**Background**

A port authority inspects quay walls, lock gates and intakes, and its rescue service searches the same waters. Divers do much of this work now, in poor visibility and current. The authority is tendering for a tethered underwater inspection vehicle (ROV) that a crew of two can launch from a quay or small boat. Other ports will buy under the same contract, about 150 vehicles a year in all.

**Goals**

- Work in sea water at 0 to 30 °C, down to 200 m, sealed to IP68.
- Make a two-hour inspection dive, mostly slow travel and hovering.
- Hold position, bow on, in a current of 1 m/s.
- Show the pilot lit video, from 60° above level to 60° below.
- Carry a tool weighing up to 3 kg in water near the bow, give it power and data, and stay level.
- Come to the surface unaided if the link is lost, and warn the pilot of a leak.

**Constraints**

- At most 700 mm long, 500 mm wide and 400 mm high, lifting and towing fittings included, to pass the intake hatches.
- At most 30 kg in air.
- Lifted by one hook from above. The lifting gear must bear twice the vehicle's weight.
- The authority keeps its reels. Their 300 m tether carries signals but no propulsion power. It ends in an eight-contact wet-mate plug and a strain grip for a 6 mm shackle.
- Charging and switching on must not require opening a sealed housing.
- The authority's own technicians must be able to change a damaged thruster on the quay with hand tools.
- The maker builds marine instruments. His moulding machines take only parts up to about 150 mm, and a small crew assembles each vehicle by hand.

## Design

**What the dive asks for**

At 200 m the pressure is 1,025 × 9.81 × 200 = 2.0 MPa. A frame about 0.42 m wide and 0.30 m high, with a drag coefficient of about 1.2, meets ½ × 1,025 × 1.2 × 0.126 × 1² = 77 N in a 1 m/s current, before tether drag. The tether brings no propulsion power, so the energy travels on board. I budget a mean of 150 W, or 300 Wh for two hours. For lifting I take 25 kg at twice its weight, about 500 N.

**Open frame, two dry tubes**

A closed hull would have less drag, but tools and thrusters would be harder to reach. I choose an open plate frame with foam on top and steel below.

One tube could hold everything. With a pack reshaped to fill its bore, it would be about 610 mm long with dome and plugs, within the limit. But the battery would then lie as high as the camera, partly inside the foam. So it gets its own tube, 125 mm below the electronics, where its weight steadies the vehicle.

The plates are 15 mm HDPE. Aluminium of 4 mm would be as stiff, but sinks with about 6.7 kg per square metre, which the foam would have to carry. HDPE just floats. At 150 sets a year the plates are routed, with edge holes drilled in jigs. HDPE holds edge threads poorly, so the screws from the side plates enter flat steel nuts in blind pockets of the deck and middle plates.

**Eight thrusters**

Four level thrusters stand 30° off the centreline. At an estimated 43 N each, either way, they give 4 × 43 × cos 30° = 149 N ahead and 86 N sideways. At 45° both would be 122 N. The current is met bow on, so 30° wins.

Two upright thrusters, one on each side, would lift the vehicle but could not trim its pitch. A tool that pushes or pulls at the bow needs that, so there are four, 222 mm apart fore and aft.

Each propeller turns at 3,600 rpm and takes 0.45 N m, which is 170 W. The motor is rated at that torque and peaks at 0.6 N m, so no reducer is needed. A sealed motor would need a shaft seal against 2.0 MPa. I let the water in instead: the stator is potted, and a 5 mm stainless shaft runs in two water-lubricated bushes. In forward running the thrust rests on a 10 mm washer, 43 N / 59 mm² = 0.7 MPa, at about 1.4 m/s; in reverse it rests on a 10 mm shaft collar. Half the propellers are left-handed, so their torques can cancel.

Duct, stator base and nose cone are needed 1,200 times a year and propellers 600 times in each hand. All fit the moulding machines (up to 102 mm against 150), so they are moulded in polycarbonate.

**Keeping 2.0 MPa out**

The electronics tube is 6061-T6, 114 mm outside and 107 mm inside. Even an endless tube of this wall collapses only at 2E/(1−ν²) × (t/D)³ = 4.5 MPa. The battery tube has 4.5 mm of wall on 92 mm. Each end takes a plug flange with two radial O-rings and a face O-ring under its cap or dome.

The rear cap of the electronics tube is 10 mm thick. Over the flange's 87 mm opening a plain plate would see 1.24 × 2.0 × (43.5/10)² = 47 MPa. Its 18 ports stand about 20 mm apart, which roughly doubles that between the holes, still well under the alloy's 240 MPa yield.

**Camera and lamps**

The camera tilts about the centre of an acrylic dome. A servo on the tilt axis would reach 22 + 23 = 45 mm from the centre, and the dome's inside radius is 43.5 mm. So the servo sits 31 mm behind and drives through two equal gears of 31 teeth. It can give 0.08 N m continuously. The camera weighs about 40 g and turns close to its balance, so it needs under 0.01 N m.

Deck, middle plates and float are cut back at the bow to open the view. Two 1,500 lm lamps are aimed by hand through ±30° and clamped by their screws.

**Floating, with or without a tool**

The float is cast polyurethane foam of 0.29 g/cm³, 2.7 kg, so 9.3 litres, and lifts 9.3 × (1.025 − 0.29) = 6.8 kg. Under the deck hang four ballast blocks, a bar and two keel weights, 3.0 kg in water together. They come off in steps as a tool goes on. A separate trim weight stays and is sawn to suit each vehicle.

**One hook**

The eye sits on a stainless bar, 34 × 6 mm, on two pillars 156 mm apart. At the eye's screws the bar sees 250 N × 39 mm / 174 mm³ = 56 MPa. The pillars pull on the middle plates, and aluminium cleats pass the load into the side plates. The plate's weakest section, at the nut pockets, sees about 11 MPa if it carries the whole moment. HDPE yields at about 25 MPa.

**Current, heat and cables**

The battery holds 21.6 V × 16 Ah = 346 Wh. All eight thrusters at their rating draw 8 × 14 = 112 A, so the two power jumpers between the tubes have 16 mm² cores. Eight speed controllers sit on an aluminium heat sink bolted to the rear flange, which the sea cools.

Every outside cable meets the tubes at a plug on a rear cap. The front thrusters' cables run aft in open forks above the battery tube. A stainless guard stands behind the plugs, with a window for switch, vent and charging socket. Battery, motors, speed controllers, computer, camera, dome and connectors are bought.

The thrusters' power passes through transistors that conduct only while microcontroller and computer agree, so a lost link stops the thrusters.

**Assembly and repair**

Thrusters, lamps and both tubes are built on the bench, and the electronics tube is closed and tested under vacuum there. The middle plates are joined by the saddles and take the level thrusters. Side plates, deck and battery tube follow, then the electronics tube, plugs, guard, float, lifting gear and ballast.

An upright thruster is held by two or four screws from outside; once unplugged, it lifts out upward past the float. The screws of a level one lie under the float, so the lifting bar and float come off first.

**Check against the brief**

- *Depth 200 m, IP68:* the tubes have a margin of two on collapse, and dome and foam are 300 m grades. Each vehicle is still to be pressure-tested. Against corrosion both tubes carry zinc anodes; lamp bodies and rotor bells rely on anodising, to be proved in sea water.
- *Water to 30 °C:* I estimate the heat sink under the speed controllers at up to 47 K above the water at full thrust. In 30 °C water it passes 70 °C and the thrusters are throttled. To be tested in the current; if it happens there, the heat sink needs a thicker web.
- *Two hours:* 346 / 150 = 2.3 h at the budgeted mean, to be proved on a dive. Two hours take 87% of a new battery. If measurements show that age or 0 °C water leaves less, it must be a larger one. Full thrust on all eight empties the battery in under 9 minutes.
- *1 m/s bow on:* 149 N against 77 N leaves 72 N for the tether, which drags with about 0.6 N per metre across the current and millimetre of thickness: 20 m at 6 mm use it up. So it isn't shown until the authority gives the thickness and the usable length is worked out. To be tested with the tether out, since the front pair then runs in reverse. Side on, about 110 N of drag exceeds the 86 N.
- *Video ±60°:* the camera's tilt covers it, with ±90° of travel. The lamps are set before the dive and aim no further than ±30°, so the light at ±60° is to be tested. In water a flat window keeps a lamp's light within 50° of its axis, so two level lamps would leave both ends dark: one must be set 30° up and the other 30° down, which leaves each end to a single lamp.
- *3 kg tool:* power and data are met (21.6 V, 2 A, a serial pair), and by calculation the vehicle stays level with a trim kit. The tool sits 39 mm ahead of the weights it replaces, so without the kit the vehicle would hang about 6° nose down until the upright thrusters added 3 × 9.81 × 39 / 222 = 5 N. Every vehicle therefore comes with two blocks of the float's foam and two steel bars. The blocks, 89 mm wide, 45 mm long and 51 mm high, stand on the deck on either side of the tool, under the front level thrusters, and lift 0.41 × (1.025 − 0.29) = 0.30 kg. The bars, 88 × 25 × 10 mm, go under the deck at the stern, 392 mm behind the foam, and weigh 0.30 kg in water. Together they raise the bow with 0.30 × 392 = 118 kg mm, against the 3 × 39 = 117 kg mm that pull it down. M3 studs and nuts hold them in the deck's outer tool holes. The model shows the vehicle without a tool, and so without the kit. The vehicle mustn't be released for 3 kg tools until it hangs level with the kit in the water.
- *Surfacing and leaks:* both tubes have leak sensors. The vehicle is trimmed to float by only about 2 N, so a rise from 200 m may take half an hour. Warming from 0 to 30 °C makes sea water 0.6% lighter and costs 0.006 × 22 × 9.81 = 1.3 N, and depth squeezes the foam. The trim weight must be sawn to leave lift after both, once the squeeze is worked out. To be tested.
- *Size:* met, 600 × 448 × 326 mm with shackle and eye against 700 × 500 × 400 mm, and about 620 mm long with the shackle pulled straight aft.
- *Mass:* met by estimate, 22 kg, and 25 kg at most, against 30 kg; to be weighed.
- *Lifting:* to be tested with a proof lift; by calculation, bar and middle plates have a margin of two or more at twice the weight.
- *Tether:* the 6 mm shackle fits, and the socket has eight contacts. Whether the plug is of its micro circular series must be asked of the authority. The shackle sits on one side plate, so a hard pull also turns the vehicle.
- *Charging and switching:* met, with both tubes shut.
- *Thruster change:* to be tested on the quay. Hand tools are enough, but a front cable must be freed from between the tubes, and the level four take longer.

Two more weak spots remain. The keel weights clear flat ground by only 2 mm, and the wear of the thrust washers' faces needs an endurance test.

design.py (build123d, millimetres) builds the pieces and their assembly, and ends with product, the parts list, where each made piece names the folder of its shop programs. Its other words: bodies: what moves as one, the first standing still; joins: how the copies of a body hold; joints: a tree, each at 0 in the pose drawn; holds_by: the pair that keeps a setting, or hand, or load; couples: gears, screws, belts and cables; cables: drawn only; order: each copy with the way it comes from, and how far; show: about six seconds of the product at work; slack: loose by nature, but captive; yearly: how many are made in a year; spec: the ratings, loads, sizes and flows of such a product; drives: what moves each axis; tools: tool points with their payload; balances: it walks, flies, swims or balances. Part 1 of 4:

FILE: design.py
"""Tethered inspection ROV: eight thrusters, two dry tubes, a plate frame and a foam float."""
import math

from build123d import *


# ---- Standard threads and parts
CLEAR = {2.2: 2.4, 2.5: 2.9, 3: 3.4, 4: 4.5, 5: 5.5, 6: 6.6}
BUTTON_HEAD = {2.5: (4.7, 1.4, 1.5), 3: (5.7, 1.65, 2), 4: (7.6, 2.2, 2.5), 5: (9.5, 2.75, 3), 6: (10.5, 3.3, 4)}  # ISO 7380: across, high, key
CAP_HEAD = {2.5: (4.5, 2), 3: (5.5, 2.5), 4: (7, 3), 5: (8.5, 4)}  # ISO 4762: across, key
SUNK_HEAD = {3: (6.72, 2), 5: (11.2, 3)}  # ISO 10642: across, key
PAN_HEAD = {2.2: (4.2, 1.83), 2.9: (5.5, 2.4)}  # tapping screws: across, high
WASHER = {3: (3.2, 7, 0.5), 5: (5.3, 10, 1), 6: (6.4, 12, 1.6)}  # ISO 7089: bore, across, thick
WIDE_WASHER, THRUST_WASHER = (6.4, 18, 1.6), (5, 10, 0.5)  # ISO 7093, DIN 988
NUT_AF, NUT_H, LOCK_NUT_H = 8, 4.7, 6.2  # M5 with nylon insert
INSERT_D, INSERT_L = 4, 4  # M3 heat-set
DECK_INSERT, DECK_INSERT_HOLE = (8, 10), (7.1, 11)  # self-tapping, M5 inside and M8 x 1 outside: across, long
STANDOFF_D, STANDOFF_L = 4.2, 8  # M2.5 and M3, self-clinching
CLINCH_SHANK, CLINCH_BODY = 0.9, (6.3, 1.5)  # M3 nut, for the same hole
CLIP_GROOVE, CLIP_D, CLIP_T = 4, 9, 0.7  # DIN 6799
PILOT_D = 1.8  # for 2.2 tapping screws
LEAD_IN, EDGE_BREAK, BUSH_OVERSIZE, GLUE_GAP = 0.5, 0.4, 0.05, 0.15

# ---- Frame
PLATE, PLATE_BEVEL = 15, 1
HALF_WIDTH = 196
DECK_Z, MIDDLE_Z, TOP_Z = 17, 188, 298
DECK_TOP, MIDDLE_TOP = DECK_Z + PLATE, MIDDLE_Z + PLATE
WINDOW_LOW, WINDOW_HIGH = 39, 183
SIDE_OUTLINE = [(-209, TOP_Z, 35), (-285, 224, 55), (-274, 145, 250), (-294, 0, 60), (232, 0, 40), (304, 55, 50), (300, 222, 90), (262, TOP_Z, 40)]
SIDE_WINDOW = [(-239, WINDOW_HIGH, 35), (-251, WINDOW_LOW, 55), (207, WINDOW_LOW, 20), (259, 80, 30), (259, WINDOW_HIGH, 35)]
HAND_SLOTS, HAND_Z, HAND_H, HAND_R = [(-165, 64), (0, 184), (165, 64)], 253, 32, 13
STRAP_SLOT = (250, 260, 42, 15, 3)  # y, z, long, high, corner
SPARE_HOLES, SPARE_D = [*[(y, 285) for y in (-194, -173, -78, -16, 0, 16, 78)], (233, 282)], 4.5
SLIT = 3.4
SLITS = [((-138, 22), (-54, 22)), ((54, 22), (138, 22)), ((282, 94), (282, 119)), ((282, 146), (282, 173))]
LAMP_PIVOTS, LAMP_ARM, LAMP_SWING = [(-240, 57), (-238, 222)], 19, 30
SHACKLE_HOLE, SHACKLE_HOLE_D = (279, 217), 20
KEY_Y, KEY_W, KEY_H, KEY_PLAY, KEY_RELIEF, KEY_BEVEL, KEY_SCREW_Y, KEY_TAP = 109, 72, 30, 1, 7, 2, 22, 12
KEY_HOLE = (10, -5)  # in the rear keys, from their middle
DECK_SCREWS_Y, MIDDLE_SCREWS_Y = (-196, 0, 196), (-240, -192, -26, 26, 192, 240)
PLATE_NUT, NUT_PLAY, NUT_RELIEF, NUT_WEB, EDGE_HOLE_DEPTH = (20, 10, 4), 0.2, 3.2, 7.5, 18  # a flat M5 nut: long, high, thick
NUT_FLOOR = (PLATE - PLATE_NUT[1]) / 2
DECK_END, DECK_BAY, DECK_FLOW_R = 222, (88, 72, -200), 58  # the bay at the bow: half mouth, half floor, floor's y
TOOL_HOLES = [(side * x, y) for side in (1, -1) for x, y in ((160, -194), (97, -194), (31, -192), (82, -140), (78, -156), (52, -157), (51, -121),
                                                             (125, 0), (170, 0), (95, 200), (162, 200))]
TOOL_HOLE_D = 3.4
NOSE_Y, TAIL_Y = -267, 275
RECESS_X, RECESS_Y, LOBE_X = 66, -201, 126
STERN_X, STERN_Y = 76, 170
MIDDLE_INNER, MIDDLE_FLOW_R = 65, 52
CLEAT = (16, 96, 25)
CLEAT_SCREWS_Y, CLEAT_SCREW_Z, CLEAT_FEET_Y = (-39, -17, 17, 39), 220, (-8, 8)
# Blocks, bar and the two keel weights weigh 3 kg in water: they come off, in steps, for a tool
BALLAST, BALLAST_R, BALLAST_AT = (60, 44, 10), 1.5, [(side * x, -194) for x in (160, 97) for side in (1, -1)]
BALLAST_BAR, BALLAST_BAR_Y, BALLAST_PITCH = (45, 130, 10), -186, 90  # wide, long, thick
BLOCK_PITCH, KEEL, KEELS_Y = 22, (60, 150, 15), (-132, 8)
TRIM, TRIM_PITCH = (35, 132, 10), 112  # stays on, wholly under the deck; sawn to leave the vehicle level and just afloat
TRIM_Y = DECK_END - TRIM[0] / 2
GUARD_T, GUARD_BEND_R, GUARD_W, GUARD_R, GUARD_FOOT, GUARD_BAR = 2.5, 8, 90, 6, (132, 22), (224, 19)  # narrow enough to stand between the rear thrusters' jets
GUARD_WINDOW, GUARD_WINDOW_Z, GUARD_SCREW_X, GUARD_PLAY = (62, 38, 8), 71, 102, 2  # switch, vent and charge socket are reached through the window

# ---- Float and lifting gear
DRAFT = 1.5
FLOAT_X, FLOAT_TOP_X, FLOAT_SHOULDER_Z = 194, 153, 235
FLOAT_PROFILE = [(NOSE_Y, MIDDLE_TOP, 0), (TAIL_Y, MIDDLE_TOP, 0), (TAIL_Y - 2, 280, 25), (226, TOP_Z, 40), (-178, TOP_Z, 20), (NOSE_Y + 1.5, 252, 55)]
FLOAT_EDGE_R, FLOAT_NOTCH_R, FLOAT_BLEND = 10, 53, 5
TUNNEL_R, TUNNEL_FLARE = 64.5, 14
TUNNEL_WAIST_R = 59  # between the straps
FOAM_DENSITY = 0.29  # g/cm3: closed-cell subsea polyurethane, sold for 300 m, which crushes at over 6 MPa
BAR_SLOT = (178, 38, 5)
BAR, BAR_R, BAR_Z = (174, 34, 6), 4, 284
PILLAR_X, PILLAR_D, PILLAR_TAP = 78, 12, 16
EYE_BASE, EYE_SCREW_X, EYE_R, EYE_BAR, EYE_TOP = (94, 26, 4), 39, 18, 10, 326
SHACKLE_BAR, SHACKLE_JAW, SHACKLE_EYE, SHACKLE_LEG, SHACKLE_HANG = 6, 16, 13, 38, 34

# ---- Thruster: z along the shaft from the duct's tail rim, x toward the foot
FOOT_H, FOOT_Z, FOOT_SCREW_R, FOOT_SIDE, FOOT_CORNER, FOOT_HOLE_DEPTH, FOOT_POCKET = 52, -17, 10, 22, 4, 5.2, (18.4, 5.4, 4.2)
LEVEL_X, LEVEL_FRONT_Y, LEVEL_REAR_Y, LEVEL_ANGLE = 124, -238, 246, 30
UPRIGHT_Y, UPRIGHT_RIM_Z = 111, 271
DUCT_R, DUCT_L, DUCT_WIDEST_Z, THROAT_R, THROAT_Z = 50, 58, -44, 45, -10
DUCT_OUTSIDE = [(47.5, 0), (49.1, -22), (DUCT_R, DUCT_WIDEST_Z), (49.8, -50), (49.3, -56.8)]
DUCT_INSIDE = [(47, -57.2), (45.9, -52), (45.4, -46), (THROAT_R, THROAT_Z), (45.7, 0)]
HUB_R, WALL = 20, 2.5
CONE_TIP = 25.5
CONE = [(HUB_R, THROAT_Z), (14.5, 10), (1.5, CONE_TIP)]
STRUT_ANGLES, STRUT_ROOT, STRUT_EDGE, STRUT_TOP = (45, 135, 225, 315), 3, 1.8, -1
ARM_ANGLES, ARM_Z, ARM_H, ARM_T, ARM_EDGE = (60, 180, 300), -52, 10, 3.6, 1.4
ARM_END_R, ARM_FOOT_R, ARM_FOOT_W, ARM_SCREW_R, ARM_TAP, ARM_DRAFT, ARM_RECESS = 46.6, 37, 6, 48.3, 7.5, 1, 7
WEB_Z, BASE_END_Z, SPIGOT_R, SPIGOT_H = -44, -58, 18.7, 1.5
NOSE_L, NOSE_SCREW_R, NOSE_BOSS_D, NOSE_PILOT, NOSE_POCKET_D = 22, 14, 7.4, 2.5, 6.2
LEAD_R, LEAD_HOLE = 11, 6.2
SHAFT_D, SHAFT_L, SHAFT_END, SHAFT_NECK = 5, 51, 2, (4.4, 3)
SHAFT_PRESS, SHAFT_PLAY = 0.02, 0.04  # tight in the bell, running in the bushes
CLIP_ROOM, CLIP_BOSS = (10, 2.5), (13.6, 4.5)  # in the propeller's hub
HUB_FILLET, BELL_CHAMFER = 1, 1  # in the hub's inside corners, and on the bell to clear them
BUSH = (5, 7, 5, 11, 1)  # bore, outside, long, flange, its thickness
STATOR_D, STATOR_L, STATOR_BORE, STATOR_Z, STATOR_TEETH = 28, 17, 11, -41, 9  # the stack of laminations
COIL_D, COIL_BORE, COIL_END = 27, 15, 2.5  # the potted ends of the coils, which stand out of both its faces
MAGNET_BORE, MAGNET_POLES = 29, 12
BELL_D, BELL_BORE, BELL_TOP, BELL_END, BELL_STEP, BELL_SCREW_R, BELL_FLUSH_D = 36, 34, -14.5, 6, 2, 10, 4
END_PLAY, COLLAR_D, COLLAR_L = 0.15, 10, 6  # DIN 705 A5
THRUST_Z = BELL_TOP - BELL_END - THRUST_WASHER[2]
TUBE_TIP_Z = THRUST_Z - END_PLAY - BUSH[4]
COLLAR_Z = BASE_END_Z - BUSH[4] - END_PLAY
PROP_R, PROP_PITCH, PROP_Z, PROP_END_Z, PROP_BLADES, BLADE_EDGE = 44, 70, -25, -37, 3, 1
BLADE = [(16, 8.5, 3.6), (24, 11, 3.2), (32, 12.5, 2.6), (39, 12, 2.1), (45, 9, 1.6)]  # radius, half width, thickness

# ---- Pressure tubes
UPPER_Z, UPPER_FRONT, UPPER_L, UPPER_D, UPPER_BORE, UPPER_LIP, UPPER_PCD = 212, -194, 370, 114, 107, 122, 115
LOWER_Z, LOWER_FRONT, LOWER_L, LOWER_D, LOWER_BORE, LOWER_LIP, LOWER_PCD = 87, -116, 320, 92, 83, 95, 88
LIP, PLUG_L, PLUG_WALL, PLUG_PLAY, PLUG_LEAD = 8, 24, 10, 0.1, (2, 0.7)
PRY_ANGLES, PRY_D, PRY_W, PRY_LAND = (0, 180), 20, 2, 0.5  # notches under each lip, to lever the plug out
CORD, GROOVE_W, GROOVE_DEPTH, GROOVES_AT = 3, 4, 2.4, (10, 16.5)
FACE_CORD, FACE_GROOVE_W, FACE_GROOVE_DEPTH, UPPER_FACE_R, LOWER_FACE_R = 2.5, 3.4, 2, 48.25, 36.25
LOCK_AT, LOCK_TAP, UPPER_LOCKS, LOWER_LOCKS = 4.5, 6.5, (90, 210, 330), (0, 180)  # a driver reaches the lower ones through the side windows
MOUTH_L, PILOT_L = 6.7, 6.4  # a tube's mouth is wider as far as its lock holes reach, so that the O-rings pass them untouched
CAP_SCREWS, UPPER_CAP, LOWER_CAP, LOWER_CAP_D, SCALLOP_R = 6, 10, 8, 100, 30
DOME_R, DOME_WALL, DOME_FLANGE_D, DOME_FLANGE = 48, 4.5, 108, 4
RING_D, RING_BORE, RING_T, EAR_R, EAR_D, EAR_ANGLES = 127, 98, 8, 65.5, 9, (210, 330)
RING_RECESS = DOME_FLANGE_D + 0.6
SPACER_D, SPACER_L = 6, 18
DOME_Y = UPPER_FRONT - LIP - RING_T
UPPER_REAR, LOWER_REAR = UPPER_FRONT + UPPER_L, LOWER_FRONT + LOWER_L
LINER, LINER_SQUEEZED = 3, 2.4
UPPER_CLAMPS_Y, LOWER_CLAMPS_Y = (UPPER_FRONT - LIP + SPACER_L + PLATE / 2, 150), (-30, 110)
CLAMP_X, CLAMP_BOLT_X, CLAMP_FOOT, SADDLE_R, STRAP_R, CLAMP_FILLET = 83, 75, 11, 72, 66, 3.5
SADDLE_X, SADDLE_SCREW_X = 94, 88
CRADLE_X, CRADLE_BOLT_X, CRADLE_FOOT_X, CRADLE_TAP, LOWER_STRAP_R = 70, 63, 45, 22, 54
GUIDE_AT, GUIDE_W, GUIDE_OUT = (41, 54), 8, 26
OUTER_PORTS, INNER_PORTS, PACK_PORTS = (78, 12), (39, 5), (50, 6)  # circle, count: about 20 apart, for a socket wrench
PORT_D, SOCKET_PORT_D, PORT_THREAD, HEXAGON_H, GLAND_H, VENT_H = 10, 12, 8, 6, 18, 30
PORT_AF, SOCKET_NOSE, SLEEVE_WALL, SLEEVE_H = {PORT_D: 14, SOCKET_PORT_D: 17}, (2, 15), 1.5, 18  # nose: wider than its port by, high
CABLE_PLUG_H, ELBOW_H, ELBOW_NECK, ANODE = 34, 26, 15, (13, 32)  # heights above the cap
THRUSTER_CABLE, LAMP_CABLE, ALARM_CABLE, FEED_CABLE, SUPPLY_CORE = 5.5, 4, 4, 8, 2.4
PACK_D, PACK_L, CUP_L, CUP_BORE, CUP_WALL, CUP_PLAY, CUP_LEAD = 76, 220, 20, 64, 3, 0.4, (3, 1)
PACK_PLUG, SIGNAL_PLUG, FEED_TURNS = (12, 10), (22, 7), 0.8  # across, high; the feeds' coil from plug to port
LEAK_BAND, BAND_SLIT = (PACK_D + 0.1, LOWER_BORE - 2, 10), (2.5, 9)  # bore, outside, long; the slit for its lead: wide, how far past the battery's end

SINK_D, SINK_WEB, SINK_FRONT, SINK_STEP, SINK_REAR = UPPER_BORE - 1.4, 10, 5, 52.5, UPPER_REAR - PLUG_L
SHOE_X, SHOE_H, SHOE_L, SHOE_R, SHOE_HOLES, SHOE_TAP = 40, 52, 42, 1.5, (91, 26), 9.5
SINK_WINDOW, SINK_NOTCH, SINK_WINDOW_R = (28, 56, 84), (18, 34), 5  # for the leads: half width, from, to; for the terminals' pins: half width, from
LAP_HOLES, LAP_Y, STANDOFF_ROOM, THERMISTOR_AT, THERMISTOR_H, THERMISTOR_STUD = (72, 22), 25, 6, (46, 96), 5, 6
TRAY_T, TRAY_W, TRAY_BEND_R, TRAY_FRONT, TRAY_REAR = 3, 101, 3, -154, SINK_STEP - 0.5
TAB_W, TAB_H, TAB_HOLE, TAB_NECK = 14, 14, (46, 9.5), 10
TONGUE_W, TONGUE_Y = TRAY_W - 2 * TAB_W - 2 * TRAY_T, TRAY_FRONT + 1.5
FRONT_SLOT = (76, 14, 4, -58)  # wide, long, corner, y
ESC, ESC_Y, ESCS_AT = (17, 40, 10), 112, [(x, top) for top in (1, -1) for x in (10, 30, -10, -30)]
ESC_BASE, ESC_HOLES = (54, 2), [(4.5, 23.5), (-4.5, -23.5)]  # long, thick
BOARD_T, BOARD_R, BOARD_HOLE = 1.6, 3, 3.2
BOARD_Z = STANDOFF_L - TRAY_T / 2
POWER_BOARD, POWER_HOLES, POWER_Y = (92, 100), (84, 92), 0
OUTLET_PITCH, OUTLET_Y, HEAT_PAD, HEAT_PAD_Y = 8.5, -2.5, (74, 27, 2), 19
TERMINAL_AT, TERMINAL_PINS, TERMINAL_PITCH, TERMINAL_HOLE = (10, 42), 4, 2.54, 1.5  # two press-fit blocks for the feeds, each with pins in a square
CONTROL_BOARD, CONTROL_HOLES, CONTROL_Y = (64, 64), (56, 56), 16
COMPUTER, COMPUTER_HOLES, COMPUTER_HOLE, COMPUTER_Y = (56, 85), (49, 58), 2.7, -118  # Raspberry Pi 4 outline and holes
NETWORK_X, HEADER_X, RIBBON_AT = -17.75, -24.5, (16.5, 2.5)
NETWORK_PLUG, NETWORK_H, MODEM_JACK_X = (12, 20, 8), 7, 8  # what an RJ45 plug and its boot stand out of the jack
MODEM, MODEM_HOLES, MODEM_Y = (45, 64), (37, 56), -112
DISC_D, DISC_T, DISC_WINDOWS = UPPER_BORE - 1, 6, [(0, 28, 44, 18), (-12, -2, 18, 28), (0, -34, 36, 12)]
CHEEK_X, CHEEK_T, CHEEK_H = 29, 5, 12
TILT_BUSH, TILT_PIN = (3, 6, 4, 9, 1.5), (3, 16)  # ISO 2795, ISO 2338
MODULE, TEETH, GEAR_W, BACKLASH, GEAR_X, GEAR_SCREW_R, GEAR_SINK = 1, 31, 5, 0.15, 22, 8.5, (4.6, 3)
GEAR_BORE = TILT_PIN[0] + 0.1
SERVO_Y = DOME_Y + MODULE * TEETH
SERVO, SERVO_X, SERVO_SHAFT, SERVO_EAR_X, SERVO_EAR, SERVO_SCREWS_Z, HORN_D = (23, 12, 23), -11, 6, 5, 2.5, (8.5, -19.5), 22
CAMERA_BOARD, CAMERA_HOLES, CAMERA_Y, CRADLE_BACK, CRADLE_WALL = 32, 28, 2, (7, 3), 5
PROBE, PROBE_Z = (12, 4, 6), -48
COMPASS, COMPASS_Z = (16, 4, 11), 44  # as far from the heavy currents as the tube allows

# ---- Lamp: z forward from the body's face
LAMP_X, LAMP_Y, LAMP_Z = 174.5, -280, 63
LAMP_D, LAMP_FLANGE, LAMP_BARREL, LAMP_L, LAMP_PCD, LAMP_TAP = 40, 8, 32, 45, 33, 5.5
LAMP_BORE, LAMP_DEPTH, LAMP_PORT_R, LAMP_WAY, LAMP_CORD, LAMP_SEAL_R, LAMP_GROOVE = 20, 12, 6.5, 5, 1.5, 11.75, (2, 1.15)
BEZEL_T, BEZEL_BORE, BEZEL_SINK, PANE_D, PANE_T = 6, 24, (5.2, 2.6), 27, 3
BEZEL_RECESS, BRACKET_BORE = PANE_D + 0.3, LAMP_BARREL + 0.1
BRACKET_Y, BRACKET_RING, BRACKET_L, BRACKET_FOOT = -235, 12, 30, (5, 14)

LOW = (Align.CENTER, Align.CENTER, Align.MIN)
HIGH = (Align.CENTER, Align.CENTER, Align.MAX)


# ---- Helpers
def slope(degrees):
    return math.tan(math.radians(degrees))


def polar(radius, degrees):
    return radius * math.cos(math.radians(degrees)), radius * math.sin(math.radians(degrees))


def bolt_circle(diameter, count=CAP_SCREWS, first=90):
    return [polar(diameter / 2, first + 360 * k / count) for k in range(count)]


def corners(size, x=0, y=0):
    return [(x + sx * size[0] / 2, y + sy * size[1] / 2) for sx in (1, -1) for sy in (1, -1)]


def both_sides(half):
    """A symmetric outline from its +x half."""
    return [*half, *[(-x, *rest) for x, *rest in reversed(half)]]


def outline(points, plane=Plane.XY):
    """A sketch through corners (x, y) or (x, y, radius), facing along the plane's normal."""
    flat = [p[:2] for p in points]
    if sum(a[0] * b[1] - b[0] * a[1] for a, b in zip(flat, flat[1:] + flat[:1])) < 0:
        flat.reverse()
    with BuildSketch(plane) as sketch:
        Polygon(*flat, align=None)
        for x, y, radius in [p for p in points if len(p) > 2 and p[2]]:
            fillet(sketch.vertices().sort_by_distance((x, y, 0))[0], radius)
    return sketch.sketch


def bay(x, y, radius, plane=Plane.XY):
    """A round-ended notch about (x, y) that opens toward the nearer side."""
    with BuildSketch(plane) as sketch:
        with Locations((math.copysign(abs(x) + radius, x), y)):
            SlotCenterToCenter(2 * radius, 2 * radius)
    return sketch.sketch


def radial(radius, degrees, z):
    """A place on a cylinder about z, whose own z points outward."""
    return Rot(0, 0, degrees) * Pos(radius, 0, z) * Rot(0, 90, 0)


def facing(x, y, z, way):
    """A place whose z points along way."""
    return Plane((x, y, z), x_dir=(0, 1, 0) if way[0] else (1, 0, 0), z_dir=way).location


def side_face(side):
    return side * (HALF_WIDTH + PLATE)


FLIP = Rot(180, 0, 0)
UP, DOWN, FORE, AFT = (0, 0, 1), (0, 0, -1), (0, -1, 0), (0, 1, 0)
SIDES = (1, -1)
UPRIGHT_X = HALF_WIDTH - FOOT_H
FOOT_HOLES = [(y, FOOT_Z + z) for y, z in bolt_circle(2 * FOOT_SCREW_R, 4)]
LEVEL = [Plane((side * LEVEL_X, y, MIDDLE_Z - FOOT_H), x_dir=UP, z_dir=(-side * slope(LEVEL_ANGLE), math.copysign(1, y), 0)).location
         for y in (LEVEL_FRONT_Y, LEVEL_REAR_Y) for side in SIDES]
UPRIGHT = [Plane((side * UPRIGHT_X, y, UPRIGHT_RIM_Z), x_dir=(side, 0, 0), z_dir=UP).location for y in (-UPRIGHT_Y, UPRIGHT_Y) for side in SIDES]
THRUSTERS = LEVEL + UPRIGHT
RIGHT_HANDED = (0, 3, 4, 7)
LEVEL_HOLES = [tuple((t * Pos(FOOT_H, y, z)).position)[:2] for t in LEVEL[::2] for y, z in FOOT_HOLES]
UPRIGHT_HOLES = [(at + y, UPRIGHT_RIM_Z + z) for at in (-UPRIGHT_Y, UPRIGHT_Y) for y, z in FOOT_HOLES]
CLEAT_X = HALF_WIDTH - CLEAT[0] / 2


# ---- Frame
def side_profile():
    """The side plate's outline with its window and hand slots: the edges that are chamfered."""
    with BuildSketch() as sketch:
        add(outline(SIDE_OUTLINE))
        add(outline(SIDE_WINDOW), mode=Mode.SUBTRACT)
        for y, length in HAND_SLOTS:
            with Locations((y, HAND_Z)):
                RectangleRounded(length, HAND_H, HAND_R, mode=Mode.SUBTRACT)
    return sketch.sketch


def make_side_plate(chamfered=True):
    """x along the vehicle, y up."""
    key_top = WINDOW_HIGH + KEY_H
    with BuildPart() as plate:
        extrude(side_profile(), PLATE)
        if chamfered:
            chamfer(plate.edges().filter_by(Plane.XY), PLATE_BEVEL)
        with BuildSketch():
            with Locations(STRAP_SLOT[:2]):
                RectangleRounded(*STRAP_SLOT[2:])
            with Locations((-KEY_Y, key_top - KEY_H), (KEY_Y, key_top - KEY_H)):
                Rectangle(KEY_W + 2 * KEY_PLAY, 2 * KEY_H)
            with Locations((-KEY_Y, key_top - SLIT / 2), (KEY_Y, key_top - SLIT / 2)):
                SlotOverall(KEY_W + 2 * KEY_RELIEF, SLIT)
            for start, end in SLITS:
                SlotArc(Edge.make_line(start, end), SLIT)
            for y, z in LAMP_PIVOTS:
                SlotArc(Edge.make_circle(LAMP_ARM, Plane((y, z, 0)), 180 - LAMP_SWING, 180 + LAMP_SWING), SLIT)
        extrude(amount=PLATE, mode=Mode.SUBTRACT)
        with Locations(SHACKLE_HOLE):
            Hole(SHACKLE_HOLE_D / 2)
        with Locations(*SPARE_HOLES):
            Hole(SPARE_D / 2)
        with Locations(*UPRIGHT_HOLES, *LAMP_PIVOTS):
            Hole(CLEAR[3] / 2)
        with Locations(*FRAME_HOLES):
            Hole(CLEAR[5] / 2)
        with Locations(*[facing(y, key_top, PLATE / 2, FORE) for y in KEY_SCREWS_Y]):
            Cylinder(2, KEY_TAP, align=HIGH, mode=Mode.SUBTRACT)
    return plate.part


FRAME_HOLES = [*[(y, DECK_Z + PLATE / 2) for y in DECK_SCREWS_Y], *[(y, MIDDLE_Z + PLATE / 2) for y in MIDDLE_SCREWS_Y], *[(y, CLEAT_SCREW_Z) for y in CLEAT_SCREWS_Y]]
KEY_SCREWS_Y = [at + y for at in (-KEY_Y, KEY_Y) for y in (-KEY_SCREW_Y, KEY_SCREW_Y)]


def make_side_key():
    """Closes the notch below a vertical thruster."""
    with BuildPart() as key:
        Box(KEY_W, KEY_H, PLATE, align=LOW)
        chamfer(key.edges().group_by(Axis.Z)[-1], KEY_BEVEL)
        with Locations(*[facing(x, 0, PLATE / 2, FORE) for x in (-KEY_SCREW_Y, KEY_SCREW_Y)]):
            Hole(CLEAR[4] / 2)
    return key.part


def make_rear_key():
    with BuildPart() as key:
        add(make_side_key())
        with Locations(KEY_HOLE):
            Hole(TOOL_HOLE_D / 2)
    return key.part


def side_edges(sides, ys):
    """Where screws enter a plate's edge: x, y and the bearing of the way out."""
    return [(side * HALF_WIDTH, y, 90 - 90 * side) for side in sides for y in ys]


def in_edges(edges, z=0):
    """Those places on a plate that lies at z; their own z points outward."""
    return [facing(x, y, z + PLATE / 2, (*map(round, polar(1, out)), 0)) for x, y, out in edges]


DECK_EDGES, GUARD_EDGES = side_edges(SIDES, DECK_SCREWS_Y), [(side * GUARD_SCREW_X, TAIL_Y, 90) for side in SIDES]
MIDDLE_EDGES = [*side_edges([1], MIDDLE_SCREWS_Y), GUARD_EDGES[0]]


def nut_pockets(edges):
    """Each holds a flat nut by its ends, on a floor that sets it in line with its screw; the reliefs clear its corners."""
    long, thick = PLATE_NUT[0] + NUT_PLAY, PLATE_NUT[2] + NUT_PLAY
    with BuildSketch(Plane.XY.offset(NUT_FLOOR)) as sketch:
        with Locations(*[Pos(x, y) * Rot(0, 0, out) * Pos(-NUT_WEB - thick / 2, 0) for x, y, out in edges]):
            Rectangle(thick, long)
            with GridLocations(0, long - NUT_RELIEF, 1, 2):
                SlotCenterToCenter(thick, NUT_RELIEF)
    return sketch.sketch


def make_deck():
    mouth, floor, bay_y = DECK_BAY
    half = [(floor, bay_y, 14), (mouth, -DECK_END, 14), (HALF_WIDTH, -DECK_END), (HALF_WIDTH, DECK_END)]
    with BuildPart() as deck:
        extrude(outline(both_sides(half)), PLATE)
        for x, y in corners((2 * UPRIGHT_X, 2 * UPRIGHT_Y)):
            extrude(bay(x, y, DECK_FLOW_R), PLATE, mode=Mode.SUBTRACT)
        extrude(nut_pockets(DECK_EDGES), PLATE, UP, mode=Mode.SUBTRACT)
        with Locations(*in_edges(DECK_EDGES)):
            Cylinder(CLEAR[5] / 2, EDGE_HOLE_DEPTH, align=HIGH, mode=Mode.SUBTRACT)
        with Locations(*TOOL_HOLES):
            Hole(TOOL_HOLE_D / 2)
        with Locations(*BALLAST_HOLES, *KEEL_HOLES):  # for the inserts, from below
            Cylinder(DECK_INSERT_HOLE[0] / 2, DECK_INSERT_HOLE[1], align=LOW, mode=Mode.SUBTRACT)
        with Locations(*CRADLE_HOLES, *TRIM_BOLTS):
            Hole(CLEAR[5] / 2)
    return deck.part


CRADLE_HOLES = [(side * CRADLE_FOOT_X, y) for y in LOWER_CLAMPS_Y for side in SIDES]
BLOCK_HOLES, WEIGHT_HOLES, TRIM_HOLES = [[(0, side * pitch / 2) for side in SIDES] for pitch in (BLOCK_PITCH, BALLAST_PITCH, TRIM_PITCH)]
BALLAST_HOLES = [*[(x, y + off) for x, y in BALLAST_AT for _, off in BLOCK_HOLES], *[(x, BALLAST_BAR_Y) for _, x in WEIGHT_HOLES]]
KEEL_HOLES, TRIM_BOLTS = [(x, y) for y in KEELS_Y for _, x in WEIGHT_HOLES], [(x, TRIM_Y) for _, x in TRIM_HOLES]


def make_middle_plate():
    """The +x half."""
    points = [(MIDDLE_INNER, RECESS_Y), (LOBE_X, NOSE_Y, 8), (HALF_WIDTH, NOSE_Y), (HALF_WIDTH, TAIL_Y), (STERN_X, TAIL_Y, 12),
              (STERN_X, STERN_Y + 10, 10), (MIDDLE_INNER, STERN_Y - 10, 10)]
    with BuildPart() as plate:
        extrude(outline(points), PLATE)
        for y in (-UPRIGHT_Y, UPRIGHT_Y):
            extrude(bay(UPRIGHT_X, y, MIDDLE_FLOW_R), PLATE, mode=Mode.SUBTRACT)
        extrude(nut_pockets(MIDDLE_EDGES), PLATE, UP, mode=Mode.SUBTRACT)
        with Locations(*in_edges(MIDDLE_EDGES)):
            Cylinder(CLEAR[5] / 2, EDGE_HOLE_DEPTH, align=HIGH, mode=Mode.SUBTRACT)
        with Locations(*LEVEL_HOLES):
            Hole(CLEAR[3] / 2)
        with Locations(*[(CLAMP_BOLT_X, y) for y in UPPER_CLAMPS_Y], *[(CLEAT_X, y) for y in CLEAT_FEET_Y]):
            Hole(CLEAR[5] / 2)
        with Locations((PILLAR_X, 0)):
            Hole(CLEAR[6] / 2)
        with Locations(*[(SADDLE_SCREW_X, y) for y in UPPER_CLAMPS_Y]):  # M5
            Hole(2.5)
    return plate.part


def make_left_middle_plate():
    with BuildPart() as plate:
        add(make_middle_plate())
        mirror(about=Plane.YZ, mode=Mode.REPLACE)
    return plate.part


def make_cleat():
    """Leads the lifting load from a middle plate into its side plate."""
    with BuildPart() as cleat:
        Box(*CLEAT, align=LOW)
        with Locations(*[(0, y) for y in CLEAT_FEET_Y]):  # M5
            Hole(2.5)
        with Locations(*[facing(0, y, CLEAT_SCREW_Z - MIDDLE_TOP, (1, 0, 0)) for y in CLEAT_SCREWS_Y]):  # M5
            Hole(2.5)
    return cleat.part


def weight(size, holes):
    """A length of round-edged flat bar; z = 0 on the deck's underside."""
    with BuildPart() as block:
        Box(*size, align=LOW)
        fillet(block.edges().filter_by(Axis.Y), BALLAST_R)
        with Locations(*[(x, y, size[2]) for x, y in holes]):
            CounterSinkHole(CLEAR[5] / 2, SUNK_HEAD[5][0] / 2, counter_sink_angle=90)
    return block.part


def make_ballast():
    return weight(BALLAST, BLOCK_HOLES)


def make_ballast_bar():
    return weight(BALLAST_BAR, WEIGHT_HOLES)


def make_keel():
    return weight(KEEL, WEIGHT_HOLES)


def make_trim_weight():
    return weight(TRIM, TRIM_HOLES)


GUARD_BEND = GUARD_BEND_R + GUARD_T  # the bend's outer radius
GUARD_BACK = TAIL_Y + GUARD_T


def guard_foot():
    """The part of the stern guard that lies on the deck, as far as the bend."""
    (wide, long), bend = GUARD_FOOT, GUARD_BACK - GUARD_BEND
    half = [(wide / 2, TRIM_Y - long / 2, GUARD_R), (wide / 2, TRIM_Y + long / 2, GUARD_R), (GUARD_W / 2, TRIM_Y + long / 2 + (wide - GUARD_W) / 2, GUARD_R), (GUARD_W / 2, bend)]
    with BuildSketch() as sketch:
        add(outline(both_sides(half)))
        with Locations(*TRIM_BOLTS):
            SlotCenterToCenter(GUARD_PLAY, CLEAR[5], rotation=90, mode=Mode.SUBTRACT)
    return sketch.sketch


def guard_shield():
    """The part that stands upright, from the bend on; y is the height above the deck."""
    (wide, high), top = GUARD_BAR, MIDDLE_TOP - DECK_TOP
    half = [(GUARD_W / 2, GUARD_BEND), (GUARD_W / 2, top - high, GUARD_R), (wide / 2, top - high, GUARD_R), (wide / 2, top, GUARD_R)]
    with BuildSketch() as sketch:
        add(outline(both_sides(half)))
        with Locations((0, GUARD_WINDOW_Z - DECK_TOP)):
            RectangleRounded(*GUARD_WINDOW, mode=Mode.SUBTRACT)
        with Locations(*[(x, top - PLATE / 2) for x, _, _ in GUARD_EDGES]):
            SlotCenterToCenter(GUARD_PLAY, CLEAR[5], rotation=90, mode=Mode.SUBTRACT)
    return sketch.sketch


def make_stern_guard():
    """Stands behind the plugs and cables of both tubes, from the deck to the middle plates; z = 0 on the deck."""
    with BuildPart() as guard:
        extrude(guard_foot(), GUARD_T)
        with BuildSketch(Plane.YZ):
            with Locations((GUARD_BACK - GUARD_BEND, GUARD_BEND)):
                Circle(GUARD_BEND)
                Circle(GUARD_BEND_R, mode=Mode.SUBTRACT)
                Rectangle(GUARD_BEND, GUARD_BEND, align=(Align.MIN, Align.MAX), mode=Mode.INTERSECT)
        extrude(amount=GUARD_W / 2, both=True)
        with BuildSketch(Plane.XZ.offset(-GUARD_BACK)):
            add(guard_shield())
        extrude(amount=GUARD_T)
    return guard.part


def make_saddle():
    """Ties the middle plates together under the electronics tube; origin on the tube's axis."""
    top, seat = MIDDLE_Z - UPPER_Z, UPPER_D / 2 + LINER_SQUEEZED
    with BuildPart() as saddle:
        with BuildSketch() as sketch:
            Circle(SADDLE_R)
            with Locations((0, top - CLAMP_FOOT / 2)):
                Rectangle(2 * SADDLE_X, CLAMP_FOOT)
            fillet([v for v in sketch.vertices() if abs(v.Y - top + CLAMP_FOOT) < 0.01 and abs(v.X) < SADDLE_R], CLAMP_FILLET)
            with Locations((0, top + SADDLE_R)):
                Rectangle(2 * CLAMP_X, 2 * SADDLE_R, mode=Mode.SUBTRACT)
            Circle(seat, mode=Mode.SUBTRACT)
            fillet([v for v in sketch.vertices() if abs(v.Y - top) < 0.01 and abs(v.X) < seat], 1)
        extrude(amount=PLATE)
        with Locations(*[polar(EAR_R, a) for a in EAR_ANGLES]):  # M3
            Hole(1.5)
        with Locations(*[facing(side * x, top, PLATE / 2, AFT) for x in (CLAMP_BOLT_X, SADDLE_SCREW_X) for side in SIDES]):
            Hole(CLEAR[5] / 2)
    return saddle.part


def make_upper_strap():
    foot, seat = MIDDLE_TOP - UPPER_Z, UPPER_D / 2 + LINER_SQUEEZED
    with BuildPart() as strap:
        with BuildSketch() as sketch:
            Circle(STRAP_R)
            with Locations((0, foot + CLAMP_FOOT / 2)):
                Rectangle(2 * CLAMP_X, CLAMP_FOOT)
            fillet([v for v in sketch.vertices() if abs(v.Y - foot - CLAMP_FOOT) < 0.01 and abs(v.X) < STRAP_R], CLAMP_FILLET)
            with Locations((0, foot - STRAP_R)):
                Rectangle(2 * CLAMP_X, 2 * STRAP_R, mode=Mode.SUBTRACT)
            with Locations((0, -seat)):
                SlotCenterToCenter(2 * seat, 2 * seat, rotation=90, mode=Mode.SUBTRACT)
        extrude(amount=PLATE)
        with Locations(*[facing(side * CLAMP_BOLT_X, foot, PLATE / 2, AFT) for side in SIDES]):
            Hole(CLEAR[5] / 2)
    return strap.part


def make_cradle():
    """Carries the battery tube on the deck; origin on the tube's axis."""
    foot = DECK_TOP - LOWER_Z
    with BuildPart() as cradle:
        with BuildSketch():
            with Locations((0, foot / 2)):
                Rectangle(2 * CRADLE_X, -foot)
            Circle(LOWER_D / 2 + LINER_SQUEEZED, mode=Mode.SUBTRACT)
        extrude(amount=PLATE)
        with Locations(*[facing(side * CRADLE_BOLT_X, 0, PLATE / 2, AFT) for side in SIDES],
                       *[facing(side * CRADLE_FOOT_X, foot, PLATE / 2, FORE) for side in SIDES]):  # M5
            Cylinder(2.5, CRADLE_TAP, align=HIGH, mode=Mode.SUBTRACT)
    return cradle.part


def make_lower_strap():
    """The thruster cables are laid into its two forks from above."""
    forks = [(side * GUIDE_AT[0], GUIDE_AT[1]) for side in SIDES]
    with BuildPart() as strap:
        with BuildSketch() as sketch:
            Circle(LOWER_STRAP_R)
            Rectangle(2 * CRADLE_X, 2 * CLAMP_FOOT)
            for x, y in forks:
                SlotArc(Edge.make_line((x / 2, y / 2), (x, y)), GUIDE_OUT)
            fillet([v for v in sketch.vertices() if abs(math.hypot(v.X, v.Y) - LOWER_STRAP_R) < 0.01 and v.Y > 0], CLAMP_FILLET)
            with Locations((0, -CRADLE_X)):
                Rectangle(2 * CRADLE_X, 2 * CRADLE_X, mode=Mode.SUBTRACT)
            Circle(LOWER_D / 2 + LINER_SQUEEZED, mode=Mode.SUBTRACT)
            for x, y in forks:
                SlotArc(Edge.make_line((x, y - THRUSTER_CABLE / 2), (x, y + GUIDE_OUT)), GUIDE_W, mode=Mode.SUBTRACT)
        extrude(amount=PLATE)
        with Locations(*[facing(side * CRADLE_BOLT_X, 0, PLATE / 2, AFT) for side in SIDES]):
            Hole(CLEAR[5] / 2)
    return strap.part


# ---- Float and lifting gear
def float_body():
    """The float's outside, before it is hollowed from below."""
    height = TOP_Z - MIDDLE_TOP
    shoulder = FLOAT_SHOULDER_Z - MIDDLE_TOP
    flank = FLOAT_X - shoulder * slope(DRAFT)
    lean = (flank - FLOAT_TOP_X) / (height - shoulder)
    section = [(FLOAT_X, 0), (flank, shoulder, 20), (FLOAT_TOP_X - lean * 10, height + 10)]
    reach = 40  # how far the recesses' cutters run past the ends
    mouth = LOBE_X + reach * (LOBE_X - RECESS_X) / (RECESS_Y - NOSE_Y)
    with BuildPart() as foam:
        extrude(outline([(y, z - MIDDLE_TOP, r) for y, z, r in FLOAT_PROFILE], Plane.YZ), FLOAT_X + 10, both=True)
        extrude(outline(both_sides(section), Plane.XZ), TAIL_Y + 10, both=True, mode=Mode.INTERSECT)
        fillet([e for e in foam.edges() if abs(e.center().X) > FLOAT_TOP_X - 1 and e.center().Z > 1
                and (e.center().Z > shoulder + 10 or abs(e.center().Y) > TAIL_Y - reach)], FLOAT_EDGE_R)
        cutters = [outline(both_sides([(mouth, NOSE_Y - reach), (RECESS_X, RECESS_Y, 8)])),
                   outline(both_sides([(STERN_X, STERN_Y, 15), (STERN_X, TAIL_Y + reach)])),
                   *[bay(x, y, FLOAT_NOTCH_R) for x, y in corners((2 * UPRIGHT_X, 2 * UPRIGHT_Y))]]
        for cutter in cutters:
            extrude(cutter, height + 1, taper=-DRAFT, mode=Mode.SUBTRACT)
            fillet([e for e in foam.edges(Select.NEW) if e.center().Z > 1], FLOAT_BLEND)
        with BuildSketch(Plane.XY.offset(BAR_Z - MIDDLE_TOP)):
            RectangleRounded(*BAR_SLOT)
        extrude(amount=height, taper=-DRAFT, mode=Mode.SUBTRACT)
        fillet(foam.edges(Select.NEW), 2)
    return foam.part


def tunnel(radius, y):
    """The section of the tube's tunnel."""
    axis = UPPER_Z - MIDDLE_TOP
    spring_x, spring_z = polar(radius, 2 * DRAFT)
    with BuildSketch(Plane.XZ.offset(-y)) as sketch:
        with Locations((0, axis)):
            Circle(radius)
        Polygon(*both_sides([(spring_x + (axis + spring_z) * slope(2 * DRAFT), 0), (spring_x, axis + spring_z)]), align=None)
    return sketch.sketch


def float_hollows():
    """What the float's underside leaves free."""
    with BuildPart() as room:
        # tunnel for the tube, wider at both ends and flared at its mouth
        extrude(tunnel(TUNNEL_WAIST_R, 0), TAIL_Y, both=True)
        for y, way in zip(UPPER_CLAMPS_Y, (FORE, AFT)):
            extrude(tunnel(TUNNEL_R, y), TAIL_Y - abs(y), way)
        flare = [(TUNNEL_R + TUNNEL_FLARE, 0), (TUNNEL_R + 3, 6, 15), (TUNNEL_R - 2, 16)]
        extrude(outline(both_sides(flare), Plane.XZ.offset(-UPPER_CLAMPS_Y[0])), UPPER_CLAMPS_Y[0] - NOSE_Y)
        # pockets for straps, cleats, pillars and screw heads
        for y in UPPER_CLAMPS_Y:
            with Locations((0, y, 0)):
                add(strap_room())
        with BuildSketch():
            with Locations((HALF_WIDTH, 0), (-HALF_WIDTH, 0)):
                RectangleRounded(2 * CLEAT[0] + 7, CLEAT[1] + 7, 3)
        extrude(amount=CLEAT[2] + 2, taper=3.5)
        with Locations((PILLAR_X, 0), (-PILLAR_X, 0)):
            Cone(PILLAR_D / 2 + 2, PILLAR_D / 2 + 0.5, BAR_Z - MIDDLE_TOP, align=LOW)
            Cone(WIDE_WASHER[1] / 2 + 2, WIDE_WASHER[1] / 2 + 1.5, 2 * WIDE_WASHER[2], align=LOW)
        with Locations(*[tuple((t * Pos(0, 0, FOOT_Z)).position)[:2] for t in LEVEL]):
            Cone(FOOT_SCREW_R + 7, FOOT_SCREW_R + 6, 4, align=LOW)
    return room.part


def make_float():
    """Depth-rated closed-cell foam under a gloss skin; z = 0 on the middle plates."""
    with BuildPart() as foam:
        add(float_body())
        add(float_hollows(), mode=Mode.SUBTRACT)
    return foam.part


def strap_room():
    """What the float leaves free round an upper strap and its bolts."""
    with BuildPart() as room:
        with BuildSketch():
            Rectangle(2 * CLAMP_X + 20, PLATE + 7)
        extrude(amount=TOP_Z - MIDDLE_TOP, taper=DRAFT)
        with BuildSketch(Plane.XZ):
            with Locations((0, UPPER_Z - MIDDLE_TOP)):
                Circle(STRAP_R + 2)
            Polygon(*both_sides([(CLAMP_X + 2.5, 0), (CLAMP_X + 1, CLAMP_FOOT + 9)]), align=None)
        extrude(amount=PLATE, both=True, mode=Mode.INTERSECT)
    return room.part


def make_lifting_bar():
    with BuildPart() as bar:
        with BuildSketch():
            RectangleRounded(*BAR[:2], BAR_R)
        extrude(amount=BAR[2])
        with GridLocations(2 * PILLAR_X, 0, 2, 1):
            Hole(CLEAR[6] / 2)
        with GridLocations(2 * EYE_SCREW_X, 0, 2, 1):  # M5
            Hole(2.5)
    return bar.part


PILLAR_L = BAR_Z - MIDDLE_TOP - WIDE_WASHER[2]


def make_pillar():
    with BuildPart() as pillar:
        Cylinder(PILLAR_D / 2, PILLAR_L, align=LOW)
        chamfer(pillar.edges().filter_by(GeomType.CIRCLE), LEAD_IN)
        with Locations(facing(0, 0, PILLAR_L, UP), facing(0, 0, 0, DOWN)):  # M6
            Cylinder(3, PILLAR_TAP, align=HIGH, mode=Mode.SUBTRACT)
    return pillar.part


def bow(radius, leg, bar):
    """A U of round bar that stands on z = 0."""
    with BuildPart() as u:
        with BuildLine(Plane.XZ) as path:
            Line((radius, 0), (radius, leg))
            ThreePointArc((radius, leg), (0, leg + radius), (-radius, leg))
            Line((-radius, leg), (-radius, 0))
        with BuildSketch():
            with Locations((radius, 0)):
                Circle(bar / 2)
        sweep(path=path.wire())
    return u.part


def make_pad_eye():
    with BuildPart() as eye:
        with BuildSketch():
            SlotOverall(*EYE_BASE[:2])
            with GridLocations(2 * EYE_SCREW_X, 0, 2, 1):
                Circle(CLEAR[5] / 2, mode=Mode.SUBTRACT)
        extrude(amount=EYE_BASE[2])
        add(bow(EYE_R, EYE_TOP - BAR_Z - BAR[2] - EYE_R - EYE_BAR / 2, EYE_BAR))
    return eye.part


def make_shackle():
    """The pin lies along x."""
    middle = (SHACKLE_JAW + SHACKLE_BAR) / 2
    with BuildPart() as shackle:
        add(bow(middle, SHACKLE_LEG, SHACKLE_BAR - 0.4))
        with Locations(*[facing(side * middle, 0, 0, (1, 0, 0)) for side in SIDES]):
            Cylinder(SHACKLE_EYE / 2, SHACKLE_BAR)
            Hole(SHACKLE_BAR / 2)
    return shackle.part


def make_shackle_pin():
    """z = 0 under its collar."""
    with BuildPart() as pin:
        Cylinder(SHACKLE_BAR / 2, SHACKLE_JAW + 2 * SHACKLE_BAR, align=HIGH)
        Cylinder(5, 4, align=LOW)
        with BuildSketch(Plane.XZ):
            with Locations((0, 9.5)):
                RectangleRounded(10, 13, 3)
            with Locations((0, 11)):
                Circle(1.75, mode=Mode.SUBTRACT)
        extrude(amount=2, both=True)
    return pin.part


# ---- Thruster
def duct_ring():
    """The section of the duct's wall."""
    out, bore = DUCT_OUTSIDE, DUCT_INSIDE
    with BuildSketch(Plane.XZ) as sketch:
        with BuildLine():
            ThreePointArc(*out[:3])
            ThreePointArc(*out[2:])
            ThreePointArc(out[-1], (48.2, -DUCT_L), bore[0])
            ThreePointArc(*bore[:3])
            Polyline(*bore[2:], out[0])
        make_face()
    return sketch.sketch


def tail_cone(wall=0):
    """The section of the tail cone, or of the hollow inside its wall."""
    (r0, z0), (r1, z1), (r2, z2) = CONE
    with BuildSketch(Plane.XZ) as sketch:
        with BuildLine():
            ThreePointArc((r0 - wall, z0), (r1 - wall, z1 - wall / 3), (r2, z2 - 1.4 * wall))
            Polyline((r2, z2 - 1.4 * wall), (0, CONE_TIP - 1.4 * wall), (0, z0), (r0 - wall, z0))
        make_face()
    return sketch.sketch


def foot_outline(more=0):
    with BuildSketch(Plane.YZ.offset(FOOT_H)) as sketch:
        with Locations((0, FOOT_Z)):
            RectangleRounded(FOOT_SIDE + 2 * more, FOOT_SIDE + 2 * more, FOOT_CORNER + more, rotation=45)
    return sketch.sketch

def make_duct(drilled=True):
    with BuildPart() as duct:
        extrude(foot_outline(), -FOOT_H / 4, taper=-3)
        revolve(outline([(0, 0), (THROAT_R + 1.5, 0), (THROAT_R + 1.5, -DUCT_L), (0, -DUCT_L)], Plane.XZ), Axis.Z, mode=Mode.SUBTRACT)
        revolve(duct_ring(), Axis.Z)
        revolve(tail_cone(), Axis.Z)
        strut = both_sides([(STRUT_ROOT / 2, THROAT_Z), (STRUT_EDGE / 2, STRUT_TOP)])
        for angle in STRUT_ANGLES:
            extrude(outline(strut, Plane.YZ.rotated((0, 0, angle))), THROAT_R + 1.5)
        revolve(tail_cone(WALL), Axis.Z, mode=Mode.SUBTRACT)
        # seats for the arms of the stator base
        with BuildSketch(Plane.XY.offset(ARM_Z + ARM_H / 2)):
            with PolarLocations(ARM_END_R - ARM_H / 2 * slope(ARM_DRAFT), len(ARM_ANGLES), ARM_ANGLES[0]):
                Rectangle(ARM_END_R - ARM_FOOT_R, ARM_FOOT_W + 0.1, align=(Align.MAX, Align.CENTER))
        extrude(amount=-ARM_H - 2, taper=-ARM_DRAFT, mode=Mode.SUBTRACT)
        # flat recesses for the heads of their screws
        with BuildSketch(Plane.XY.offset(ARM_Z + ARM_RECESS / 2)):
            with PolarLocations(ARM_SCREW_R + ARM_RECESS / 2 * slope(ARM_DRAFT), len(ARM_ANGLES), ARM_ANGLES[0]):
                Rectangle(2 * WALL, ARM_RECESS, align=(Align.MIN, Align.CENTER))
        extrude(amount=-ARM_H - 2, taper=-ARM_DRAFT, mode=Mode.SUBTRACT)
        with Locations(*[facing(FOOT_H, y, z, (1, 0, 0)) for y, z in FOOT_HOLES]):
            Cylinder(INSERT_D / 2, FOOT_HOLE_DEPTH, align=HIGH, mode=Mode.SUBTRACT)
        for angle in (45, -45):  # the foot is cored out between its inserts
            with BuildSketch(Plane.YZ.offset(FOOT_H)):
                with Locations((0, FOOT_Z)):
                    RectangleRounded(*FOOT_POCKET[:2], 1, rotation=angle)
            extrude(amount=-FOOT_POCKET[2], taper=2, mode=Mode.SUBTRACT)
        if drilled:
            with Locations(*[radial(DUCT_R, angle, ARM_Z) for angle in ARM_ANGLES]):
                Cylinder(CLEAR[3] / 2, 6, align=HIGH, mode=Mode.SUBTRACT)
    return duct.part


def make_stator_base(drilled=True):
    inner, boss_end, tube = HUB_R - WALL, BASE_END_Z - SPIGOT_H, STATOR_BORE / 2 - 0.05
    bore = BUSH[1] / 2 if drilled else BUSH[1] / 2 - 0.15
    waist = [] if drilled else [(bore - 0.35, WEB_Z - WALL / 2)]
    mouth = BUSH[1] / 2 + EDGE_BREAK
    hub = [*waist, (bore, TUBE_TIP_Z - mouth + bore), (mouth, TUBE_TIP_Z), (tube - 0.28, TUBE_TIP_Z), (tube, STATOR_Z), (tube + 1.5, STATOR_Z), (tube + 1.5, WEB_Z, 0.6), (HUB_R - 0.2, WEB_Z), (HUB_R, ARM_Z),
           (HUB_R - 0.1, BASE_END_Z), (SPIGOT_R, BASE_END_Z), (SPIGOT_R - 0.1, boss_end), (inner, boss_end), (inner - 0.3, WEB_Z - WALL, 1),
           (tube + 0.5, WEB_Z - WALL, 1), (tube + 0.2, BASE_END_Z), (mouth, BASE_END_Z), (bore, BASE_END_Z + mouth - bore)]
    arm = both_sides([(ARM_EDGE / 2, ARM_Z - ARM_H / 2), (ARM_T / 2, ARM_Z), (ARM_EDGE / 2, ARM_Z + ARM_H / 2)])
    with BuildPart() as base:
        revolve(outline(hub, Plane.XZ), Axis.Z)
        for angle in ARM_ANGLES:
            extrude(outline(arm, Plane.YZ.rotated((0, 0, angle)).offset(inner + 1)), ARM_FOOT_R - inner)
        with BuildSketch(Plane.XY.offset(ARM_Z)):
            with PolarLocations(ARM_END_R, len(ARM_ANGLES), ARM_ANGLES[0]):
                Rectangle(ARM_END_R - ARM_FOOT_R, ARM_FOOT_W, align=(Align.MAX, Align.CENTER))
        extrude(amount=ARM_H / 2, both=True, taper=ARM_DRAFT)
        with Locations(*[(0, side * NOSE_SCREW_R, boss_end) for side in SIDES]):
            Cone(NOSE_BOSS_D / 2, NOSE_BOSS_D / 2 + 0.2, WEB_Z - WALL - boss_end, align=LOW)
            Cone(NOSE_PILOT / 2, NOSE_PILOT / 2 - 0.25, WEB_Z - WALL - boss_end, align=LOW, mode=Mode.SUBTRACT)
        with Locations((LEAD_R, 0, WEB_Z)):
            Cylinder(LEAD_HOLE / 2, WALL, align=HIGH, mode=Mode.SUBTRACT)
        if drilled:
            with Locations(*[radial(ARM_END_R, angle, ARM_Z) for angle in ARM_ANGLES]):  # M3
                Cylinder(1.5, ARM_TAP, align=HIGH, mode=Mode.SUBTRACT)
    return base.part


def nose_section(wall=0):
    with BuildSketch(Plane.XZ) as sketch:
        with Locations((0, -2)):
            Ellipse(HUB_R - wall, NOSE_L + 2 - wall)
        Rectangle(2 * HUB_R, 2 * NOSE_L, align=Align.MIN, mode=Mode.INTERSECT)
    return sketch.sketch


def nose_hollow():
    """The room inside the nose cone, round its two screw wells."""
    with BuildPart() as room:
        revolve(nose_section(WALL), Axis.Z)
        with Locations(*[(0, side * NOSE_SCREW_R) for side in SIDES]):
            Cone(NOSE_POCKET_D / 2 + 1.6, NOSE_POCKET_D / 2 + 2, NOSE_L, align=LOW, mode=Mode.SUBTRACT)
        Cone(SPIGOT_R + 0.1, SPIGOT_R, SPIGOT_H, align=LOW)
    return room.part


def make_nose_cone():
    """z = 0 at its rim, z toward the tip."""
    with BuildPart() as nose:
        revolve(nose_section(), Axis.Z)
        add(nose_hollow(), mode=Mode.SUBTRACT)
        with Locations(*[(0, side * NOSE_SCREW_R, SPIGOT_H + WALL) for side in SIDES]):
            Cone(NOSE_POCKET_D / 2, NOSE_POCKET_D / 2 + 0.3, NOSE_L, align=LOW, mode=Mode.SUBTRACT)
            Cylinder(CLEAR[3] / 2, WALL, align=HIGH, mode=Mode.SUBTRACT)
        with Locations((LEAD_R, 0)):
            Cone(LEAD_HOLE / 2 + 0.4, LEAD_HOLE / 2, NOSE_L, align=LOW, mode=Mode.SUBTRACT)
    return nose.part


def blade_rise(radius, half_width):
    return half_width * PROP_PITCH / (2 * math.pi * radius)


def make_right_propeller():
    top, bore, shoulder = BELL_TOP + WALL, BELL_D / 2 + 0.05, HUB_FILLET + HUB_R - BELL_D / 2
    clip_r, clip_top = CLIP_ROOM[0] / 2, BELL_TOP + CLIP_ROOM[1]
    hollow = [(0, clip_top), (clip_r - 0.1, clip_top, HUB_FILLET), (clip_r, BELL_TOP), (bore, BELL_TOP, HUB_FILLET), (bore + 0.35, PROP_END_Z), (0, PROP_END_Z)]
    with BuildPart() as blade:
        for radius, half, thick in BLADE:
            rise, edge = blade_rise(radius, half), BLADE_EDGE / 2
            with BuildSketch(Plane.YZ.offset(radius)):
                with BuildLine():
                    ThreePointArc((-half, PROP_Z - rise - edge), (0, PROP_Z - thick / 2), (half, PROP_Z + rise - edge))
                    Line((half, PROP_Z + rise - edge), (half, PROP_Z + rise + edge))
                    ThreePointArc((half, PROP_Z + rise + edge), (0, PROP_Z + thick / 2), (-half, PROP_Z - rise + edge))
                    Line((-half, PROP_Z - rise + edge), (-half, PROP_Z - rise - edge))
                make_face()
        loft()
        Cylinder(PROP_R, 2 * DUCT_L, mode=Mode.INTERSECT)
    with BuildPart() as propeller:
        revolve(outline([(0, top), (HUB_R - 0.22, top, shoulder), (HUB_R, PROP_Z), (HUB_R - 0.2, PROP_END_Z), (0, PROP_END_Z)], Plane.XZ), Axis.Z)
        with PolarLocations(0, PROP_BLADES):
            add(blade.part)
        with Locations((0, 0, BELL_TOP)):
            Cone(CLIP_BOSS[0] / 2, CLIP_BOSS[0] / 2 - 0.2, CLIP_BOSS[1], align=LOW)
        revolve(outline(hollow, Plane.XZ), Axis.Z, mode=Mode.SUBTRACT)
        with Locations(*bolt_circle(2 * BELL_SCREW_R, 2, 0)):
            Hole(CLEAR[3] / 2)
        with Locations(*bolt_circle(2 * BELL_SCREW_R, 2)):
            Hole(BELL_FLUSH_D / 2)
    return propeller.part


def make_left_propeller():
    with BuildPart() as propeller:
        add(make_right_propeller())
        mirror(about=Plane.XZ, mode=Mode.REPLACE)
    return propeller.part


def make_rotor_bell():
    """z = 0 at its closed end."""
    length = BELL_TOP - STATOR_Z
    with BuildPart() as bell:
        Cylinder(BELL_D / 2, length, align=HIGH)
        chamfer(bell.edges().sort_by(Axis.Z)[-1], BELL_CHAMFER)
        with Locations((0, 0, -BELL_END)):
            Cylinder(BELL_BORE / 2 - BELL_STEP, length, align=HIGH, mode=Mode.SUBTRACT)
        with Locations((0, 0, STATOR_L - length)):
            Cylinder(BELL_BORE / 2, length, align=HIGH, mode=Mode.SUBTRACT)
        chamfer(bell.faces().sort_by(Axis.Z)[0].inner_wires()[0].edges(), EDGE_BREAK)
        CounterSinkHole(SHAFT_D / 2, SHAFT_D / 2 + EDGE_BREAK, counter_sink_angle=90)
        with Locations(*bolt_circle(2 * BELL_SCREW_R, 2, 0)):  # M3
            Hole(1.5)
        with Locations(*bolt_circle(2 * BELL_SCREW_R, 2)):  # flushes the air gap
            Hole(BELL_FLUSH_D / 2)
    return bell.part


NECK_Z = COLLAR_Z - COLLAR_L / 2 - BELL_TOP


def make_shaft():
    """z = 0 at the bell's closed end; it is pressed in until its clip bears there. Astern, the thrust hangs on the clip's groove and on the neck under the collar's screw."""
    journal, seat = (SHAFT_D - SHAFT_PLAY) / 2, (SHAFT_D + SHAFT_PRESS) / 2
    with BuildPart() as shaft:
        revolve(outline([(0, SHAFT_END), (seat - EDGE_BREAK, SHAFT_END), (seat, SHAFT_END - EDGE_BREAK), (seat, -BELL_END), (journal, -BELL_END),
                         (journal, EDGE_BREAK - SHAFT_L), (journal - EDGE_BREAK, -SHAFT_L), (0, -SHAFT_L)], Plane.XZ), Axis.Z)
        with BuildSketch(Plane.XZ):
            with Locations((CLIP_GROOVE / 2, 0)):
                Rectangle(1, CLIP_T + 0.05, align=Align.MIN)
            with Locations((SHAFT_NECK[0] / 2, NECK_Z)):
                Rectangle(1, SHAFT_NECK[1], align=(Align.MIN, Align.CENTER))
        revolve(axis=Axis.Z, mode=Mode.SUBTRACT)
    return shaft.part


def make_clip():
    with BuildPart() as clip:
        with BuildSketch():
            Circle(CLIP_D / 2)
            Circle(CLIP_GROOVE / 2, mode=Mode.SUBTRACT)
            Rectangle(CLIP_D, 0.84 * CLIP_GROOVE, align=(Align.MIN, Align.CENTER), mode=Mode.SUBTRACT)
        extrude(amount=CLIP_T)
    return clip.part


def make_stator():
    """Nine wound teeth, sealed in epoxy."""
    with BuildPart() as stator:
        with BuildSketch():
            Circle(STATOR_D / 2)
            Circle(STATOR_BORE / 2, mode=Mode.SUBTRACT)
            with PolarLocations(STATOR_D / 2, STATOR_TEETH, 180 / STATOR_TEETH):
                Rectangle(5, 1.6, mode=Mode.SUBTRACT)
        extrude(amount=STATOR_L)
        with BuildSketch(Plane.XY.offset(-COIL_END), Plane.XY.offset(STATOR_L)):
            Circle(COIL_D / 2)
            Circle(COIL_BORE / 2, mode=Mode.SUBTRACT)
        extrude(amount=COIL_END)
    return stator.part


def make_magnet_ring():
    """Twelve magnets in a steel sleeve."""
    with BuildPart() as ring:
        with BuildSketch():
            Circle(BELL_BORE / 2 - 0.03)
            Circle(MAGNET_BORE / 2, mode=Mode.SUBTRACT)
            with PolarLocations(MAGNET_BORE / 2, MAGNET_POLES):
                Rectangle(3, 1, mode=Mode.SUBTRACT)
        extrude(amount=STATOR_L)
    return ring.part


def make_bush(bore, outside, length, flange, thick):
    """z = 0 under the flange; it comes oversize, for a seat of its nominal size."""
    with BuildPart() as bush:
        Cylinder(flange / 2, thick, align=LOW)
        Cylinder((outside + BUSH_OVERSIZE) / 2, length - thick, align=HIGH)
        Hole(bore / 2 + 0.015)
    return bush.part
